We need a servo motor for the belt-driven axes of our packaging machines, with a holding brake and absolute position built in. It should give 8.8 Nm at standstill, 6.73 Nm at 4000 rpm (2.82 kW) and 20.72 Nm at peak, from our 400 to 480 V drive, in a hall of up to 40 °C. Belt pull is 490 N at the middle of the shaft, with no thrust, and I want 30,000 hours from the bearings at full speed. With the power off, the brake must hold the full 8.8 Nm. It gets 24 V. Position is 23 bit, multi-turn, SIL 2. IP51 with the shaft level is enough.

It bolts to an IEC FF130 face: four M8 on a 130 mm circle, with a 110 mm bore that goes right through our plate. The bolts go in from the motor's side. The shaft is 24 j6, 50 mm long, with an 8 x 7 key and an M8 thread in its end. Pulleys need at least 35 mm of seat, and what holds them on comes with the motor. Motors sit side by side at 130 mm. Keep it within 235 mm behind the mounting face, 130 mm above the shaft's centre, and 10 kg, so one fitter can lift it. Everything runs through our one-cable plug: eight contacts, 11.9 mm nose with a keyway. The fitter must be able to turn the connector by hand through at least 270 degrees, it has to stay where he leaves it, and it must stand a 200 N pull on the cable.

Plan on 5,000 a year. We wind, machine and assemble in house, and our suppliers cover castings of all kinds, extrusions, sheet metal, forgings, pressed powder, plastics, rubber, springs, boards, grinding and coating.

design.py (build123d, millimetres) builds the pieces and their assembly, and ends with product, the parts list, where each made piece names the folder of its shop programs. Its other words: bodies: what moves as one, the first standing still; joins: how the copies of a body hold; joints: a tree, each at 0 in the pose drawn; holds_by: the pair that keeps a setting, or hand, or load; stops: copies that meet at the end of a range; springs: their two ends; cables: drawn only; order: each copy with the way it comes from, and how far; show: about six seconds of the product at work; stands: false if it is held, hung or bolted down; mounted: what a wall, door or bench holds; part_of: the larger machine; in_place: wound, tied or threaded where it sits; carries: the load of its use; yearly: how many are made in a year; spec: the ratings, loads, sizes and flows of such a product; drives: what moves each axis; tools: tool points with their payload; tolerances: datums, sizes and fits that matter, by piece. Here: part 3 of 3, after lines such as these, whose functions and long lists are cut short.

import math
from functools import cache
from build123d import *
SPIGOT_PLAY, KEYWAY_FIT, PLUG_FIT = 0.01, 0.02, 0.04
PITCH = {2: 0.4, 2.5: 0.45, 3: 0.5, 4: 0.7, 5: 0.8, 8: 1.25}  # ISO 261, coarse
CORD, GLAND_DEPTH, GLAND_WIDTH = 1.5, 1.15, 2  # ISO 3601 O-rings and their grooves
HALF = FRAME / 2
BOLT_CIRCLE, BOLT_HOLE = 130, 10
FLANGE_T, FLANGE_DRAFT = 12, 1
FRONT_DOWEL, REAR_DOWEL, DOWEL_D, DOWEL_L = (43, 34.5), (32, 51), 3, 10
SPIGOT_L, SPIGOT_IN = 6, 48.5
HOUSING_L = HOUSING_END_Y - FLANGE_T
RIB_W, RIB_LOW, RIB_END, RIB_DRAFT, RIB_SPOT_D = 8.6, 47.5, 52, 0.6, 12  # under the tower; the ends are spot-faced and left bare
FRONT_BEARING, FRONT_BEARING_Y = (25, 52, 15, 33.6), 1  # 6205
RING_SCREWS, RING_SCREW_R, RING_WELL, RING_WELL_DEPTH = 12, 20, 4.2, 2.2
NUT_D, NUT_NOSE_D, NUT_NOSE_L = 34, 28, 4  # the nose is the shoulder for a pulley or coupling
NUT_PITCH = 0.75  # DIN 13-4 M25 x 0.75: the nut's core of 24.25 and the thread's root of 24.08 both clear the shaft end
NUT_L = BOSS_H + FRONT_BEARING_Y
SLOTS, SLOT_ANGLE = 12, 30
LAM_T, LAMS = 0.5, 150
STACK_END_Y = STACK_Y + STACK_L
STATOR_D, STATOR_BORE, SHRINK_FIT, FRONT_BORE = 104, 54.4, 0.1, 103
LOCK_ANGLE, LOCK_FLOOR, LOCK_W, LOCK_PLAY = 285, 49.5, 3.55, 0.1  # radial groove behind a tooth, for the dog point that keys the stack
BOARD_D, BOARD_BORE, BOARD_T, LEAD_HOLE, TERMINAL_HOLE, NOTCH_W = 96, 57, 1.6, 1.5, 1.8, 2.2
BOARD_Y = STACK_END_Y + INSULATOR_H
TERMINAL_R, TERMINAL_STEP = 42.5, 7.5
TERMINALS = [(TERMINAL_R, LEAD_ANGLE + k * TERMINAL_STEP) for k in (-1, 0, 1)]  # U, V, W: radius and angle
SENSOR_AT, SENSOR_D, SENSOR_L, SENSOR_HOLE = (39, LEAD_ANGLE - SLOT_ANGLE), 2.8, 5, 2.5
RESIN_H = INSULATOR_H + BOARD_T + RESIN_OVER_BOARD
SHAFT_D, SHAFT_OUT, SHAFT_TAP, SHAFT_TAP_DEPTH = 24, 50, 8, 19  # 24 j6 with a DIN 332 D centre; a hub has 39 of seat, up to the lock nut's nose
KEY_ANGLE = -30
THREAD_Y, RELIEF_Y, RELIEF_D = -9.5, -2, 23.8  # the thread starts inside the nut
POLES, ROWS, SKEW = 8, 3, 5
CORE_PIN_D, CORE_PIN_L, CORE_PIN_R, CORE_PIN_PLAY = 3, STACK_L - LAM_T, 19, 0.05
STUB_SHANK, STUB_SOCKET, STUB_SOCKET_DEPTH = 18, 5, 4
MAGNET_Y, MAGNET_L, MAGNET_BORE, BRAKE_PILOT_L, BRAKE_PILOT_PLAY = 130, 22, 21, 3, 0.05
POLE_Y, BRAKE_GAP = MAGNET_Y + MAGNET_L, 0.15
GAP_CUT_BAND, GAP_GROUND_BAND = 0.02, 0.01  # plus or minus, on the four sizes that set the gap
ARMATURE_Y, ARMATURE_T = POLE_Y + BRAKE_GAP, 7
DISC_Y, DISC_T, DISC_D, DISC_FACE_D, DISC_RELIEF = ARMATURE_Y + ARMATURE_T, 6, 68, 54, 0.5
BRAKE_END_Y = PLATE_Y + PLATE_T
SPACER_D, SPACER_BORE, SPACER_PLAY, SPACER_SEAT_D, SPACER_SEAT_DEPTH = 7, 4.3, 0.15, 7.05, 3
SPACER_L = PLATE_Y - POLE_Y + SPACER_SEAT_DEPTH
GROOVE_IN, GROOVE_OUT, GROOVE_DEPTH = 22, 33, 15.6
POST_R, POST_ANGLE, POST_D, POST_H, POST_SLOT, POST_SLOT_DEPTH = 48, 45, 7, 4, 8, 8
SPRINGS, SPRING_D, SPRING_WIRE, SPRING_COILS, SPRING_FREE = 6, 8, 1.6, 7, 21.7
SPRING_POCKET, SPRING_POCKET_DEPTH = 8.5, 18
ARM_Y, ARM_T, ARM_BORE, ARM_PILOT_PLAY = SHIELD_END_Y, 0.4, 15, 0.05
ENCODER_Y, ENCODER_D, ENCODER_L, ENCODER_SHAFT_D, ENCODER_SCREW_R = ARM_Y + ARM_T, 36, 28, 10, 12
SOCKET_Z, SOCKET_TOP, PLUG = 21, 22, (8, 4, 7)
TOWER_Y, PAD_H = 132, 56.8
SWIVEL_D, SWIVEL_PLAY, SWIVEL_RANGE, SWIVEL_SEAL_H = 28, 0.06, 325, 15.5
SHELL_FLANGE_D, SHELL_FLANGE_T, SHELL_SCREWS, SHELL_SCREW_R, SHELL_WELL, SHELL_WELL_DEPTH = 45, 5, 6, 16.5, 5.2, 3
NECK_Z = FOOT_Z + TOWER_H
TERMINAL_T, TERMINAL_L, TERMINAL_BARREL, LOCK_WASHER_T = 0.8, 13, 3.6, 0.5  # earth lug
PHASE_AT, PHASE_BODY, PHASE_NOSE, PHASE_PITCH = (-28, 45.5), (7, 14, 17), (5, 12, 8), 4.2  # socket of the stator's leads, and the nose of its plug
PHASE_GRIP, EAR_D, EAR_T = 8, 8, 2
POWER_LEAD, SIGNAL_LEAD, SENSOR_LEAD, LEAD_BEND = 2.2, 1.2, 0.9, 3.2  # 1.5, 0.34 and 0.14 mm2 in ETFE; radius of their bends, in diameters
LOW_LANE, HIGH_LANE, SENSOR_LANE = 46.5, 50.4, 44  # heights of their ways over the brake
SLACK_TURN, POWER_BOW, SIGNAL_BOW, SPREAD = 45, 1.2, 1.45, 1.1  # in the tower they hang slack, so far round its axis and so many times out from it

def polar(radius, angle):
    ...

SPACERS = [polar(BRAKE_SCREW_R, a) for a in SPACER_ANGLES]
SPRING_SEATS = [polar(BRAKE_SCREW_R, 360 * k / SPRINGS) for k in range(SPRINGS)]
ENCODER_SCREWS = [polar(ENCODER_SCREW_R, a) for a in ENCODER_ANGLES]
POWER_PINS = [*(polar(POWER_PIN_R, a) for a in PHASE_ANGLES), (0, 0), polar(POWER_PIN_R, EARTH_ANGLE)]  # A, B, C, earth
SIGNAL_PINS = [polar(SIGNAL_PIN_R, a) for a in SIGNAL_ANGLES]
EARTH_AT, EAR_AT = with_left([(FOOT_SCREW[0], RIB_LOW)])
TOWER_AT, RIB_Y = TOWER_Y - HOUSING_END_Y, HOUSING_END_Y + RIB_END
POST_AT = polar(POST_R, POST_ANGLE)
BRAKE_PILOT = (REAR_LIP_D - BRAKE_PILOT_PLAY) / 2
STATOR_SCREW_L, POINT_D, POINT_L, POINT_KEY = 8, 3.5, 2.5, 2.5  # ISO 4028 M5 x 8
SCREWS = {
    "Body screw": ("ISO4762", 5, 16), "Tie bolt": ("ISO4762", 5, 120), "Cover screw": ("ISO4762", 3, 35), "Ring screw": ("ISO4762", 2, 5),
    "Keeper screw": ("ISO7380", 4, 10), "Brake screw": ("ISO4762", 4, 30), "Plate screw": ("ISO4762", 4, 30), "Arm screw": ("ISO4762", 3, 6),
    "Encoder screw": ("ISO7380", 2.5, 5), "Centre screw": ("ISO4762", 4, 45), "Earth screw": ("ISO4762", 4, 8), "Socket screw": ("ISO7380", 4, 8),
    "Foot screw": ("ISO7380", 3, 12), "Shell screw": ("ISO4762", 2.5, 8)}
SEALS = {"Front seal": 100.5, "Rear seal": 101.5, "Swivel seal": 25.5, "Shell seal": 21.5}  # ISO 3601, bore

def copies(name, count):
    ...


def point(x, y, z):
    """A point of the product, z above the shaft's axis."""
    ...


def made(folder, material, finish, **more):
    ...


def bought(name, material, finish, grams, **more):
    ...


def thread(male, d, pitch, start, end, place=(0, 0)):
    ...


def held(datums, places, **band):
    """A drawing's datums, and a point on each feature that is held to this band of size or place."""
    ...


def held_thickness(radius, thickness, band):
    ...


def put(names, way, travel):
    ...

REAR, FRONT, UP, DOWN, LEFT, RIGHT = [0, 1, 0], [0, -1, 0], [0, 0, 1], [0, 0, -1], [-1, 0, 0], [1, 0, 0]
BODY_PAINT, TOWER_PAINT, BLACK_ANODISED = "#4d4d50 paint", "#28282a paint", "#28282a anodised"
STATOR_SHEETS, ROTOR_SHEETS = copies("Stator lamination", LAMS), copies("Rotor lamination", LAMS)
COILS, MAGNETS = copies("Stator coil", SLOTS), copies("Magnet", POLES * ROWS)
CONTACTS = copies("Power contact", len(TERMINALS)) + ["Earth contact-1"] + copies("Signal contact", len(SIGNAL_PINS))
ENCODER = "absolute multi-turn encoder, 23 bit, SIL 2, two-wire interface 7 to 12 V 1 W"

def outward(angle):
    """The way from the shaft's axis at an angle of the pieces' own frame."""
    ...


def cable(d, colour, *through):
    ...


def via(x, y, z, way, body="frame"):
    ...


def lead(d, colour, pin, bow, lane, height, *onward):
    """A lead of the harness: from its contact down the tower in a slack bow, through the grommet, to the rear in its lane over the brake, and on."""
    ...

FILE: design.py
def looped(lane, height, x, y, z):
    """A service loop under the cover, from a lane into the back of a plug."""
    reach = (x - lane) / 2
    return via(lane, y, height, REAR), via(lane + reach, y + abs(reach), (height + z) / 2, RIGHT if reach > 0 else LEFT), via(x, y, z, FRONT)


def phase_pole(k):
    return PHASE_AT[1] + (1 - k) * PHASE_PITCH


def phase_lead(k, colour, pin, lane):
    return lead(POWER_LEAD, colour, pin, POWER_BOW, lane, LOW_LANE, *looped(lane, LOW_LANE, -PHASE_AT[0], RIB_Y + PHASE_BODY[2] + PHASE_GRIP, phase_pole(k)))


def stator_lead(k, colour):
    """From its terminal out of the resin and through the window, along the brake beside the rib, to the phase socket."""
    (x, z), (side, height) = polar(*TERMINALS[k]), polar(LOW_LANE, TERMINALS[k][1] + TERMINAL_STEP * (2 - k) / 2)
    return cable(POWER_LEAD, colour, *(via(-x, y, z, REAR) for y in (BOARD_Y + BOARD_T, STACK_END_Y + RESIN_H)),
                 via(-side, MAGNET_Y + 2, height, REAR), via(-PHASE_AT[0], RIB_Y, phase_pole(k), REAR))


def sensor_lead(side, lane, pole):
    """From the thermistor through board, resin and window, over the brake, to the encoder's plug."""
    x, z = polar(*SENSOR_AT)
    return cable(SENSOR_LEAD, "yellow", *(via(side - x, y, z, REAR) for y in (BOARD_Y, STACK_END_Y + RESIN_H)),
                 *(via(lane, y, SENSOR_LANE, REAR) for y in (MAGNET_Y, ARM_Y)), via(pole, PLUG_Y, PLUG_TOP, DOWN))


PLUG_Y, PLUG_TOP = ENCODER_Y + SOCKET_Z, SOCKET_TOP + PLUG[2] / 2
PHASE_COLOURS = ("brown", "black", "grey")
FRONT_LANDS = [[(FRONT_BORE - SPIGOT_PLAY) / 2, 0, FLANGE_T + z] for z in (1, SPIGOT_L - 1)]  # of the spigots, on both sides of their O-rings
REAR_LANDS = [[(STATOR_D - SPIGOT_PLAY) / 2, 0, -z] for z in (1, SPIGOT_L - 1)]
HOUSING_LANDS = [[STATOR_D / 2, 0, HOUSING_L - SPIGOT_L], [FRONT_BORE / 2, 0, SPIGOT_L]]
SPACER_MIDDLE, RUBBING_R = (SPACER_BORE + SPACER_D) / 4, (DISC_FACE_D + DISC_D) / 4
SPACER_FLOORS = [[x + SPACER_MIDDLE, y, MAGNET_L - SPACER_SEAT_DEPTH] for x, y in SPACERS]

product = {
    "name": "Rotary servo motor with holding brake, 130 frame",
    "yearly": 5000,
    "pieces": {
        "Front shield": made("front_shield", "aluminium A380", "aluminium", inside="#38383a paint"),
        "Stator housing": made("stator_housing", "aluminium 6063-T6", BODY_PAINT),
        "Rear shield": made("rear_shield", "aluminium A380", BODY_PAINT),
        "Encoder cover": made("encoder_cover", "aluminium A380", BODY_PAINT),
        "Cover gasket": made("cover_gasket", "rubber NBR", "black rubber"),
        "Gap ring": made("gap_ring", "aluminium 6061-T6", BLACK_ANODISED),
        "Bearing keeper": made("bearing_keeper", "structural steel S355", "zinc steel"),
        "Stator lamination": made("stator_lamination", "electrical steel M400-50A", "steel"),
        "End insulator": made("end_insulator", "PA6-GF30 V0", "black plastic"),
        "Ring board": made("ring_board", "FR4", "green plastic"),
        "Shaft": made("shaft", "steel C45", "steel", threads=[
            thread(True, FRONT_BEARING[0], NUT_PITCH, THREAD_Y, RELIEF_Y), thread(False, SHAFT_TAP, PITCH[SHAFT_TAP], -SHAFT_OUT, SHAFT_TAP_DEPTH - SHAFT_OUT)]),
        "Rotor lamination": made("rotor_lamination", "electrical steel M400-50A", "steel"),
        "Balance ring": made("balance_ring", "brass C360", "brass"),
        "Lock nut": made("lock_nut", "stainless steel 303", "stainless steel", threads=[thread(False, FRONT_BEARING[0], NUT_PITCH, -NUT_NOSE_L, NUT_L)]),
        "Pulley spacer": made("pulley_spacer", "free-cutting steel 11SMnPb30", "zinc steel"),
        "End washer": made("end_washer", "steel C45", "zinc steel"),
        "End screw": made("end_screw", "bolt steel 23MnB4", "zinc steel", threads=[thread(True, SHAFT_TAP, PITCH[SHAFT_TAP], -STUB_SHANK, -PITCH[SHAFT_TAP])]),
        "Brake hub": made("brake_hub", "sintered steel", "steel"),
        "Friction disc": made("friction_disc", "bakelite", "#5a4632 plastic"),  # a filled phenolic friction compound
        "Counterplate": made("counterplate", "sintered steel", "steel"),
        "Brake armature": made("brake_armature", "sintered steel", "steel"),  # carbon-free soft iron powder
        "Brake spacer": made("brake_spacer", "free-cutting steel 11SMnPb30", "zinc steel"),
        "Brake spring": made("brake_spring", "spring steel", "steel"),
        "Brake magnet": made("brake_magnet", "free-cutting steel 11SMnPb30", "zinc steel"),
        "Torque arm": made("torque_arm", "stainless spring steel 301", "stainless steel"),
        "Base gasket": made("base_gasket", "rubber NBR", "black rubber"),
        "Lead grommet": made("lead_grommet", "silicone", "black rubber"),
        "Connector base": made("connector_base", "aluminium A380", TOWER_PAINT),
        "Swivel neck": made("swivel_neck", "aluminium 6061-T6", BLACK_ANODISED),
        "Connector shell": made("connector_shell", "zinc", "nickel"),
        "Contact insert": made("contact_insert", "PA6-GF30 V0", "black plastic"),
        "Stator coil": bought("enamelled copper wire 0.56 mm class H, 4 x 44 turns", "copper", "copper", 75),
        "Slot liner": bought("aramid slot paper 0.25 mm", "aramid paper", "#e8dfc0 plastic", 1, flexible=True),
        # The same resin also fills the slots between the two ends
        **{f"{end} potting": bought("filled two-part epoxy potting resin, class H", "epoxy resin", "clear", grams) for end, grams in (("Front", 47), ("Rear", 44))},
        "Thermistor": bought("NTC winding thermistor, sleeved", "ceramic", "white plastic", 0.3),
        "Magnet": bought("NdFeB N42SH arc segment, nickel plated", "NdFeB", "nickel", 9.8),
        "Rotor band": bought("aramid roving, wound wet with epoxy", "aramid cord", "#c9a227 plastic", 5, flexible=True),  # it cures hard
        "Front bearing outer": {"bought": "BEARING 6205"}, "Front bearing inner": {"bought": "BEARING 6205"},
        "Rear bearing outer": {"bought": "BEARING 6203"}, "Rear bearing inner": {"bought": "BEARING 6203"},
        "Wave washer": bought("wave washer for 40 mm bearings, 4 waves, 80 N at 2 mm", "spring steel", "blackened steel", 1, flexible=True),
        "Core pin": bought(f"ground steel rod {CORE_PIN_D} h9 x {CORE_PIN_L}", "steel", "steel", 4.1),
        "Stator screw": bought("dog-point set screw ISO 4028 M5 x 8", "steel", "blackened steel", 0.8,
                               threads=[thread(True, 5, PITCH[5], 0, POINT_L - STATOR_SCREW_L)]),
        "Swivel spring": bought("wave spring washer 22.4 x 30 x 0.8, 3 waves, 400 N at 1.4 mm", "spring steel", "blackened steel", 2, flexible=True),
        "Swivel shim": bought("shim ring DIN 988 22 x 30 x 1", "steel", "steel", 2.5),
        "Swivel circlip": bought("circlip DIN 471 22 x 1.2", "spring steel", "blackened steel", 1.5, flexible=True),
        "Shaft key": bought("parallel key DIN 6885 A 8 x 7 x 32", "steel", "steel", 13),
        "Hub key": bought("parallel key DIN 6885 A 5 x 5 x 12", "steel", "steel", 2.1),
        "Snap ring": bought("circlip DIN 471 15 x 1", "spring steel", "blackened steel", 0.7, flexible=True),
        "Brake coil": bought("potted brake coil 24 V 16 W with two-pole socket", "copper", "#7a3b1d plastic", 160),
        "Brake plug": bought("two-pole keyed plug 50 V 3 A", "PA6", "white plastic", 0.4),
        "Encoder body": bought(ENCODER, "aluminium", "aluminium", 75, threads=[thread(False, 2.5, PITCH[2.5], 0, 6, p) for p in ENCODER_SCREWS]),
        "Encoder shaft": bought(ENCODER, "stainless steel", "stainless steel", 17),
        "Encoder plug": bought("four-pole keyed plug 50 V 1 A", "PA6", "blue plastic", 0.3),
        "Phase socket": bought("three-pole latching socket with mounting ear, 4.2 mm pitch, 600 V 20 A", "PA6-GF30 V0", "white plastic", 3),
        "Phase plug": bought("three-pole keyed latching plug, 4.2 mm pitch, 600 V 20 A", "PA6-GF30 V0", "white plastic", 2),
        "Earth lug": bought("ring terminal DIN 46234 4 - 2.5", "copper", "tin", 0.7),
        "Lock washer": bought("serrated lock washer DIN 6798 A 4.3", "spring steel", "zinc steel", 0.1),
        "Power contact": bought("crimp pin contact 1.5 mm with locking lances, 630 V 20 A", "brass", "gold", 0.5),
        "Earth contact": bought("leading crimp pin contact 1.5 mm with locking lances and shell spring, 20 A", "brass", "gold", 0.6),
        "Signal contact": bought("crimp pin contact 0.6 mm with locking lances, 63 V 3 A", "brass", "gold", 0.2),
        "Dowel": {"bought": f"ISO2338 {DOWEL_D}x{DOWEL_L}"},

        **{name: {"bought": f"ORING {bore}x{CORD}", "material": "rubber NBR"} for name, bore in SEALS.items()},
        **{name: {"bought": f"{standard} M{size}x{length}", "finish": "zinc steel" if name == "Earth screw" else "blackened steel"}
           for name, (standard, size, length) in SCREWS.items()},
    },
    "bodies": {
        "frame": ["Stator housing-1"],
        # The friction disc turns with the rotor, and floats along its spline within the air gap
        "rotor": ["Shaft-1", *ROTOR_SHEETS, *copies("Core pin", 2), *MAGNETS, *copies("Balance ring", 2), "Rotor band-1",
                  "Front bearing inner-1", "Rear bearing inner-1", "Lock nut-1", "Shaft key-1", "Pulley spacer-1", "End washer-1", "End screw-1",
                  "Hub key-1", "Brake hub-1", "Snap ring-1", "Friction disc-1", "Encoder shaft-1", "Centre screw-1"],
        "armature": ["Brake armature-1"],
        "connector": ["Swivel neck-1", "Swivel seal-1", "Swivel circlip-1", "Shell seal-1", "Connector shell-1", "Contact insert-1",
                      *CONTACTS, *copies("Shell screw", SHELL_SCREWS)],
    },
    "joins": [
        # The sheets of stator and rotor carry a varnish, and are baked into one stack each
        # The housing is shrunk on over a retaining compound good to 180 C. Past 100 C, where the shrink is gone, that bond carries the heat
        # and the peak torque (0.02 MPa); the front potting and the dog point hold the stack as well.
        [STATOR_SHEETS[0], "Stator housing-1", "glue"], *[[sheet, "Stator housing-1", "press"] for sheet in STATOR_SHEETS],
        ["Front potting-1", "Stator housing-1", "glue"], ["Front potting-1", "End insulator-1", "glue"],
        *[[sheet, "Shaft-1", "press"] for sheet in ROTOR_SHEETS + copies("Balance ring", 2)],
        # The potting resin is the glue of insulators, liners, coils, board and thermistor, and bonds each to all that it touches
        ["End insulator-1", STATOR_SHEETS[0], "glue"], ["End insulator-2", STATOR_SHEETS[-1], "glue"],
        *[[liner, coil, "glue"] for liner, coil in zip(copies("Slot liner", SLOTS), COILS)],
        *[[coil, "End insulator-1", "tie"] for coil in COILS], *[[coil, "Ring board-1", "solder"] for coil in COILS],
        *[["Rear potting-1", piece, "glue"] for piece in ("End insulator-2", "Ring board-1", "Thermistor-1")],
        # A magnet is glued to all fifty sheets of its row, and the band to all magnets
        *[[magnet, ROTOR_SHEETS[k // POLES * LAMS // ROWS], "glue"] for k, magnet in enumerate(MAGNETS)], ["Rotor band-1", MAGNETS[0], "glue"],
        ["Front bearing inner-1", "Shaft-1", "press"], ["Rear bearing inner-1", "Shaft-1", "press"],
        ["Shaft key-1", "Shaft-1", "press"], ["Hub key-1", "Shaft-1", "press"], ["Brake hub-1", "Shaft-1", "press"],
        ["Snap ring-1", "Shaft-1", "snap"], ["Swivel circlip-1", "Swivel neck-1", "snap"],
        # Medium thread locker holds what turns, and seals the stator screw; all other screws but the earth screw have it too
        *[[screw, "Shaft-1", "glue"] for screw in ("Lock nut-1", "End screw-1", "Centre screw-1")],
        ["Stator screw-1", "Stator housing-1", "glue"], ["Brake coil-1", "Brake magnet-1", "glue"],
        # The plugs are held by their contacts and a latch
        ["Brake plug-1", "Brake coil-1", "press"], ["Encoder plug-1", "Encoder body-1", "press"], ["Phase plug-1", "Phase socket-1", "press"],
        *[[contact, "Contact insert-1", "snap"] for contact in CONTACTS], ["Lead grommet-1", "Rear shield-1", "press"],
    ],
    "joints": [
        {"name": "shaft", "type": "hinge", "on": "frame", "moves": "rotor", "at": point(0, FRONT_BEARING_Y, 0), "axis": REAR},
        {"name": "swivel", "type": "hinge", "on": "frame", "moves": "connector", "at": point(0, TOWER_Y, NECK_Z), "axis": UP,
         "range": [-SWIVEL_RANGE / 2, SWIVEL_RANGE / 2], "holds_by": ["Swivel circlip-1", "Swivel shim-1"]},
        # The springs set the brake, and the coil's field draws the armature off.
        {"name": "brake", "type": "slide", "on": "frame", "moves": "armature", "at": point(0, ARMATURE_Y, 0), "axis": FRONT, "range": [0, BRAKE_GAP]},
    ],
    "stops": [
        *[{"joint": "swivel", "at": way * SWIVEL_RANGE / 2, "between": ["Swivel neck-1", "Connector base-1"]} for way in (-1, 1)],
        {"joint": "brake", "at": 0, "between": ["Brake armature-1", "Friction disc-1"]},
        {"joint": "brake", "at": BRAKE_GAP, "between": ["Brake armature-1", "Brake magnet-1"]},
    ],
    "springs": [{"copy": spring, "from": ["armature", point(-x, ARMATURE_Y, z)], "to": ["frame", point(-x, POLE_Y - SPRING_POCKET_DEPTH, z)]}
                for spring, (x, z) in zip(copies("Brake spring", SPRINGS), SPRING_SEATS)],
    # 176 turns a phase round 0.8 mWb at four pole pairs give 1.2 Nm/A: 7.4 A at stall. 4000 rpm is 24000 degrees a second.
    # All coils and magnets drive; the rated torque holds at stall, and falls to 6.7 Nm at full speed
    "drives": [{"joint": "shaft", "by": ["Stator coil-1", "Magnet-1"], "rated": 8.8, "peak": 20.72, "speed": 24000, "brake": True}],
    "tools": [{"on": "Shaft-1", "at": point(0, -SHAFT_OUT / 2, 0), "payload_kg": 50}],  # the shaft's radial load of 490 N
    # Every rail comes from the drive in the cabinet, through the one connector; the stop button acts on the drive's safe torque off.
    #   Phases, 480 V, 7.4 A and 20 A at peak, limited and fused in the drive: contacts A, B, C, 1.5 mm2 leads, phase plug and socket, ring board, coils.
    #   Earth: its leading contact, a 1.5 mm2 lead, the lug on its bare seat in the rear shield. Housing, cover and connector base are screwed to that
    #   shield, bare face on bare face. The contact's leaf earths the shell, where the cable's screen lands, and the shell the neck.
    #   Brake, 24 V 0.67 A from the drive's brake output with its suppressor: contacts F, G, brake plug, coil.
    #   Encoder, 7 to 12 V 0.15 A on the data pair: contacts E, H, encoder plug. The thermistor's pair ends in the same plug.
    "cables": [
        *[phase_lead(k, colour, POWER_PINS[pin], lane) for k, (colour, pin, lane) in enumerate(zip(PHASE_COLOURS, (1, 2, 0), (4.6, 8.4, 11.4)))],
        *[stator_lead(k, colour) for k, colour in enumerate(PHASE_COLOURS)],
        lead(POWER_LEAD, "green", POWER_PINS[3], POWER_BOW, 2, HIGH_LANE, via(TERMINAL_L - EARTH_AT[0], RIB_Y + TERMINAL_BARREL / 2, RIB_LOW, LEFT)),
        *[lead(SIGNAL_LEAD, colour, SIGNAL_PINS[k], SIGNAL_BOW, lane, HIGH_LANE, *looped(lane, HIGH_LANE, side - POST_AT[0], BRAKE_END_Y + POST_H, POST_AT[1]))
          for k, colour, lane, side in ((0, "red", -7, -1), (1, "blue", -8.5, 1))],
        *[lead(SIGNAL_LEAD, colour, SIGNAL_PINS[k], SIGNAL_BOW, lane, HIGH_LANE, via(pole - 1, ARM_Y + 6, HIGH_LANE, REAR), via(pole, PLUG_Y, PLUG_TOP, DOWN))
          for k, colour, lane, pole in ((2, "white", 6, 1), (3, "violet", 7.5, 3))],
        sensor_lead(0.5, -10.5, -1), sensor_lead(-0.5, -12.2, -3),
    ],
    "order": [
        # The motor is built up on its shaft, which stands in the nest: each press fit on it is backed by the shaft's own end, and none by a bearing.
        put("Shaft-1", UP, 0), put("Balance ring-1", REAR, 155),
        {"group": "core", "steps": [put(ROTOR_SHEETS[0], UP, 0), put(copies("Core pin", 2), REAR, 5), *[put(sheet, REAR, 80) for sheet in ROTOR_SHEETS[1:]]]},
        put("@core", REAR, 150), put("Balance ring-2", REAR, 75),
        *[put(magnet, outward(KEY_ANGLE + SKEW * (k // POLES) + 360 * k / POLES), 10) for k, magnet in enumerate(MAGNETS)],
        {"put": ["Rotor band-1"], "in_place": "wound"}, put(["Rear bearing inner-1", "Rear bearing outer-1"], REAR, 70), put("Hub key-1", outward(KEY_ANGLE), 6),
        {"group": "front end", "steps": [
            put("Front shield-1", UP, 0), put(["Front bearing outer-1", "Front bearing inner-1"], REAR, 25), put("Bearing keeper-1", REAR, 10),
            put(copies("Keeper screw", 3), REAR, 15), put("Front seal-1", REAR, 10)]},
        # With the shaft turned over, a sleeve through the shield's bore presses on the bearing's inner ring.
        put("@front end", FRONT, 75), put("Lock nut-1", FRONT, 55), put("Gap ring-1", FRONT, 50), put(copies("Ring screw", RING_SCREWS), FRONT, 10),
        {"group": "housing", "steps": [
            put("Stator housing-1", UP, 0), put("Stator screw-1", outward(LOCK_ANGLE), 14),
            {"group": "stator", "steps": [
                *[put(sheet, REAR, 5) for sheet in STATOR_SHEETS], put("End insulator-1", FRONT, 15), put("End insulator-2", REAR, 15),
                put(copies("Slot liner", SLOTS), REAR, 90), {"put": COILS, "in_place": "wound"}, put("Thermistor-1", REAR, 15), put("Ring board-1", REAR, 15)]},
            # The stack's groove slides along the dog point. One pour, between a mandrel and two caps, fills both ends through the slots.
            put("@stator", REAR, 110), {"put": ["Front potting-1", "Rear potting-1"], "in_place": "poured"},
            put("Dowel-1", FRONT, 10), put("Dowel-2", REAR, 10)]},
        put("@housing", REAR, 180), put(copies("Body screw", 4), FRONT, 25),
        # The phase socket, on the stator's leads, is passed through the shield's window as this goes on.
        {"group": "rear end", "steps": [put("Rear shield-1", UP, 0), put("Wave washer-1", FRONT, 25), put("Rear seal-1", FRONT, 10)]},
        put("@rear end", REAR, 75), put(copies("Tie bolt", 4), FRONT, 130), put("Phase socket-1", REAR, 15), put("Socket screw-1", REAR, 25),
        put("Lead grommet-1", UP, 10), put("Base gasket-1", UP, 10),
        {"group": "tower", "steps": [
            put("Connector base-1", UP, 0), {"group": "neck", "steps": [put("Swivel neck-1", UP, 0), put("Swivel seal-1", DOWN, 20)]}, put("@neck", UP, 30),
            put("Swivel spring-1", DOWN, 10), put("Swivel shim-1", DOWN, 10), put("Swivel circlip-1", DOWN, 10)]},
        put("@tower", UP, 10), put(copies("Foot screw", 4), UP, 40),
        # The receptacle is wired and tested on the bench. Its three plugs and the earth lug drop through the tower into the shield, which is still empty.
        {"group": "receptacle", "steps": [
            put("Contact insert-1", UP, 0), put(CONTACTS, DOWN, 32), put("Connector shell-1", UP, 30), put("Shell seal-1", DOWN, 25)]},
        put("@receptacle", UP, 25), put(copies("Shell screw", SHELL_SCREWS), UP, 15),
        put("Earth lug-1", REAR, 15), put("Lock washer-1", REAR, 15), put("Earth screw-1", REAR, 25),
        # The brake is built pole face up, closed with its disc centred on a gauge, and tested for gap and torque before it goes in.
        {"group": "brake", "steps": [
            put("Brake magnet-1", UP, 0), put("Brake coil-1", REAR, 20), put(copies("Brake spring", SPRINGS), REAR, 20), put(copies("Brake spacer", 3), REAR, 10),
            put("Brake armature-1", REAR, 20), put("Friction disc-1", REAR, 15), put("Counterplate-1", REAR, 10), put(copies("Plate screw", 3), REAR, 35)]},
        put("@brake", REAR, 55), put(copies("Brake screw", 3), REAR, 60),
        # The hub is pressed on while the shaft's drive end, still without key and washer, stands on the anvil, and the body hangs free.
        put("Brake hub-1", REAR, 20), put("Snap ring-1", REAR, 10), put("Brake plug-1", REAR, 10), put("Phase plug-1", REAR, 10),
        {"group": "encoder", "steps": [
            put(["Encoder body-1", "Encoder shaft-1"], UP, 0), put("Torque arm-1", FRONT, 20), put(copies("Encoder screw", 3), FRONT, 10)]},
        put("@encoder", REAR, 25), put("Centre screw-1", REAR, 55), put(copies("Arm screw", 2), REAR, 15), put("Encoder plug-1", UP, 10),
        put("Cover gasket-1", REAR, 35), put("Encoder cover-1", REAR, 35), put(copies("Cover screw", 4), REAR, 50),
        put("Shaft key-1", outward(KEY_ANGLE), 10), put("Pulley spacer-1", FRONT, 10), put("End washer-1", FRONT, 10), put("End screw-1", FRONT, 25),
    ],
    "show": [
        {"move": {"swivel": 150}, "seconds": 0.8}, {"move": {"brake": BRAKE_GAP}, "seconds": 0.2},
        {"move": {"shaft": 180}, "seconds": 0.7}, {"move": {"shaft": 90}, "seconds": 0.5}, {"move": {"shaft": 1170}, "seconds": 2, "steady": True},
        {"move": {"shaft": 1080}, "seconds": 0.5}, {"move": {"brake": 0}, "seconds": 0.2}, {"move": {"swivel": -60}, "seconds": 1.1},
    ],
    "tolerances": {
        # The spigots alone line up bearings, stator and flange; the dowels are placed from them.
        "Front shield": held([[HALF - 1, 0, FLANGE_T], FRONT_LANDS[0], [*FRONT_DOWEL, FLANGE_T - 1]], FRONT_LANDS, size="h6"),
        "Stator housing": held([[HALF - 1, 0, 0], HOUSING_LANDS[0], [*FRONT_DOWEL, 1]], HOUSING_LANDS, size="H7"),
        "Rear shield": held([[HALF - 1, 0, 0], REAR_LANDS[0], [*REAR_DOWEL, 1]], REAR_LANDS, size="h6"),
        # The brake's gap is the spacer's length less its seat, the armature and the disc.
        "Brake magnet": held([[GROOVE_IN - 1, 0, MAGNET_L], [BRAKE_PILOT, 0, -1], [*SPACERS[0], MAGNET_L - 1]], SPACER_FLOORS, place=GAP_CUT_BAND),
        "Brake spacer": held_thickness(SPACER_MIDDLE, SPACER_L, GAP_CUT_BAND),
        "Brake armature": held_thickness(RUBBING_R, ARMATURE_T, GAP_GROUND_BAND),
        "Friction disc": held_thickness(RUBBING_R, DISC_T, GAP_CUT_BAND),
    },
    "carries": [{"on": ["Shaft-1"], "newtons": 490}],
    "stands": False,
    "part_of": "servo axis of a machine, with its drive in a cabinet",
    "mounted": ["Front shield-1"],
    "spec": {
        "grams": 9000,  # estimate for this frame and stack with its brake
        "mates": [["Front shield-1", f"PCD {BOLT_CIRCLE}"]],
        "volts": 480, "watts": 2820, "ip": 51,  # the watts are those at the shaft
        "loads": [{"joint": "shaft", "newton_metres": 20.72}, {"on": "Connector shell-1", "newtons": 200, "way": UP}],  # peak torque, and a pull on the cable
    },
}
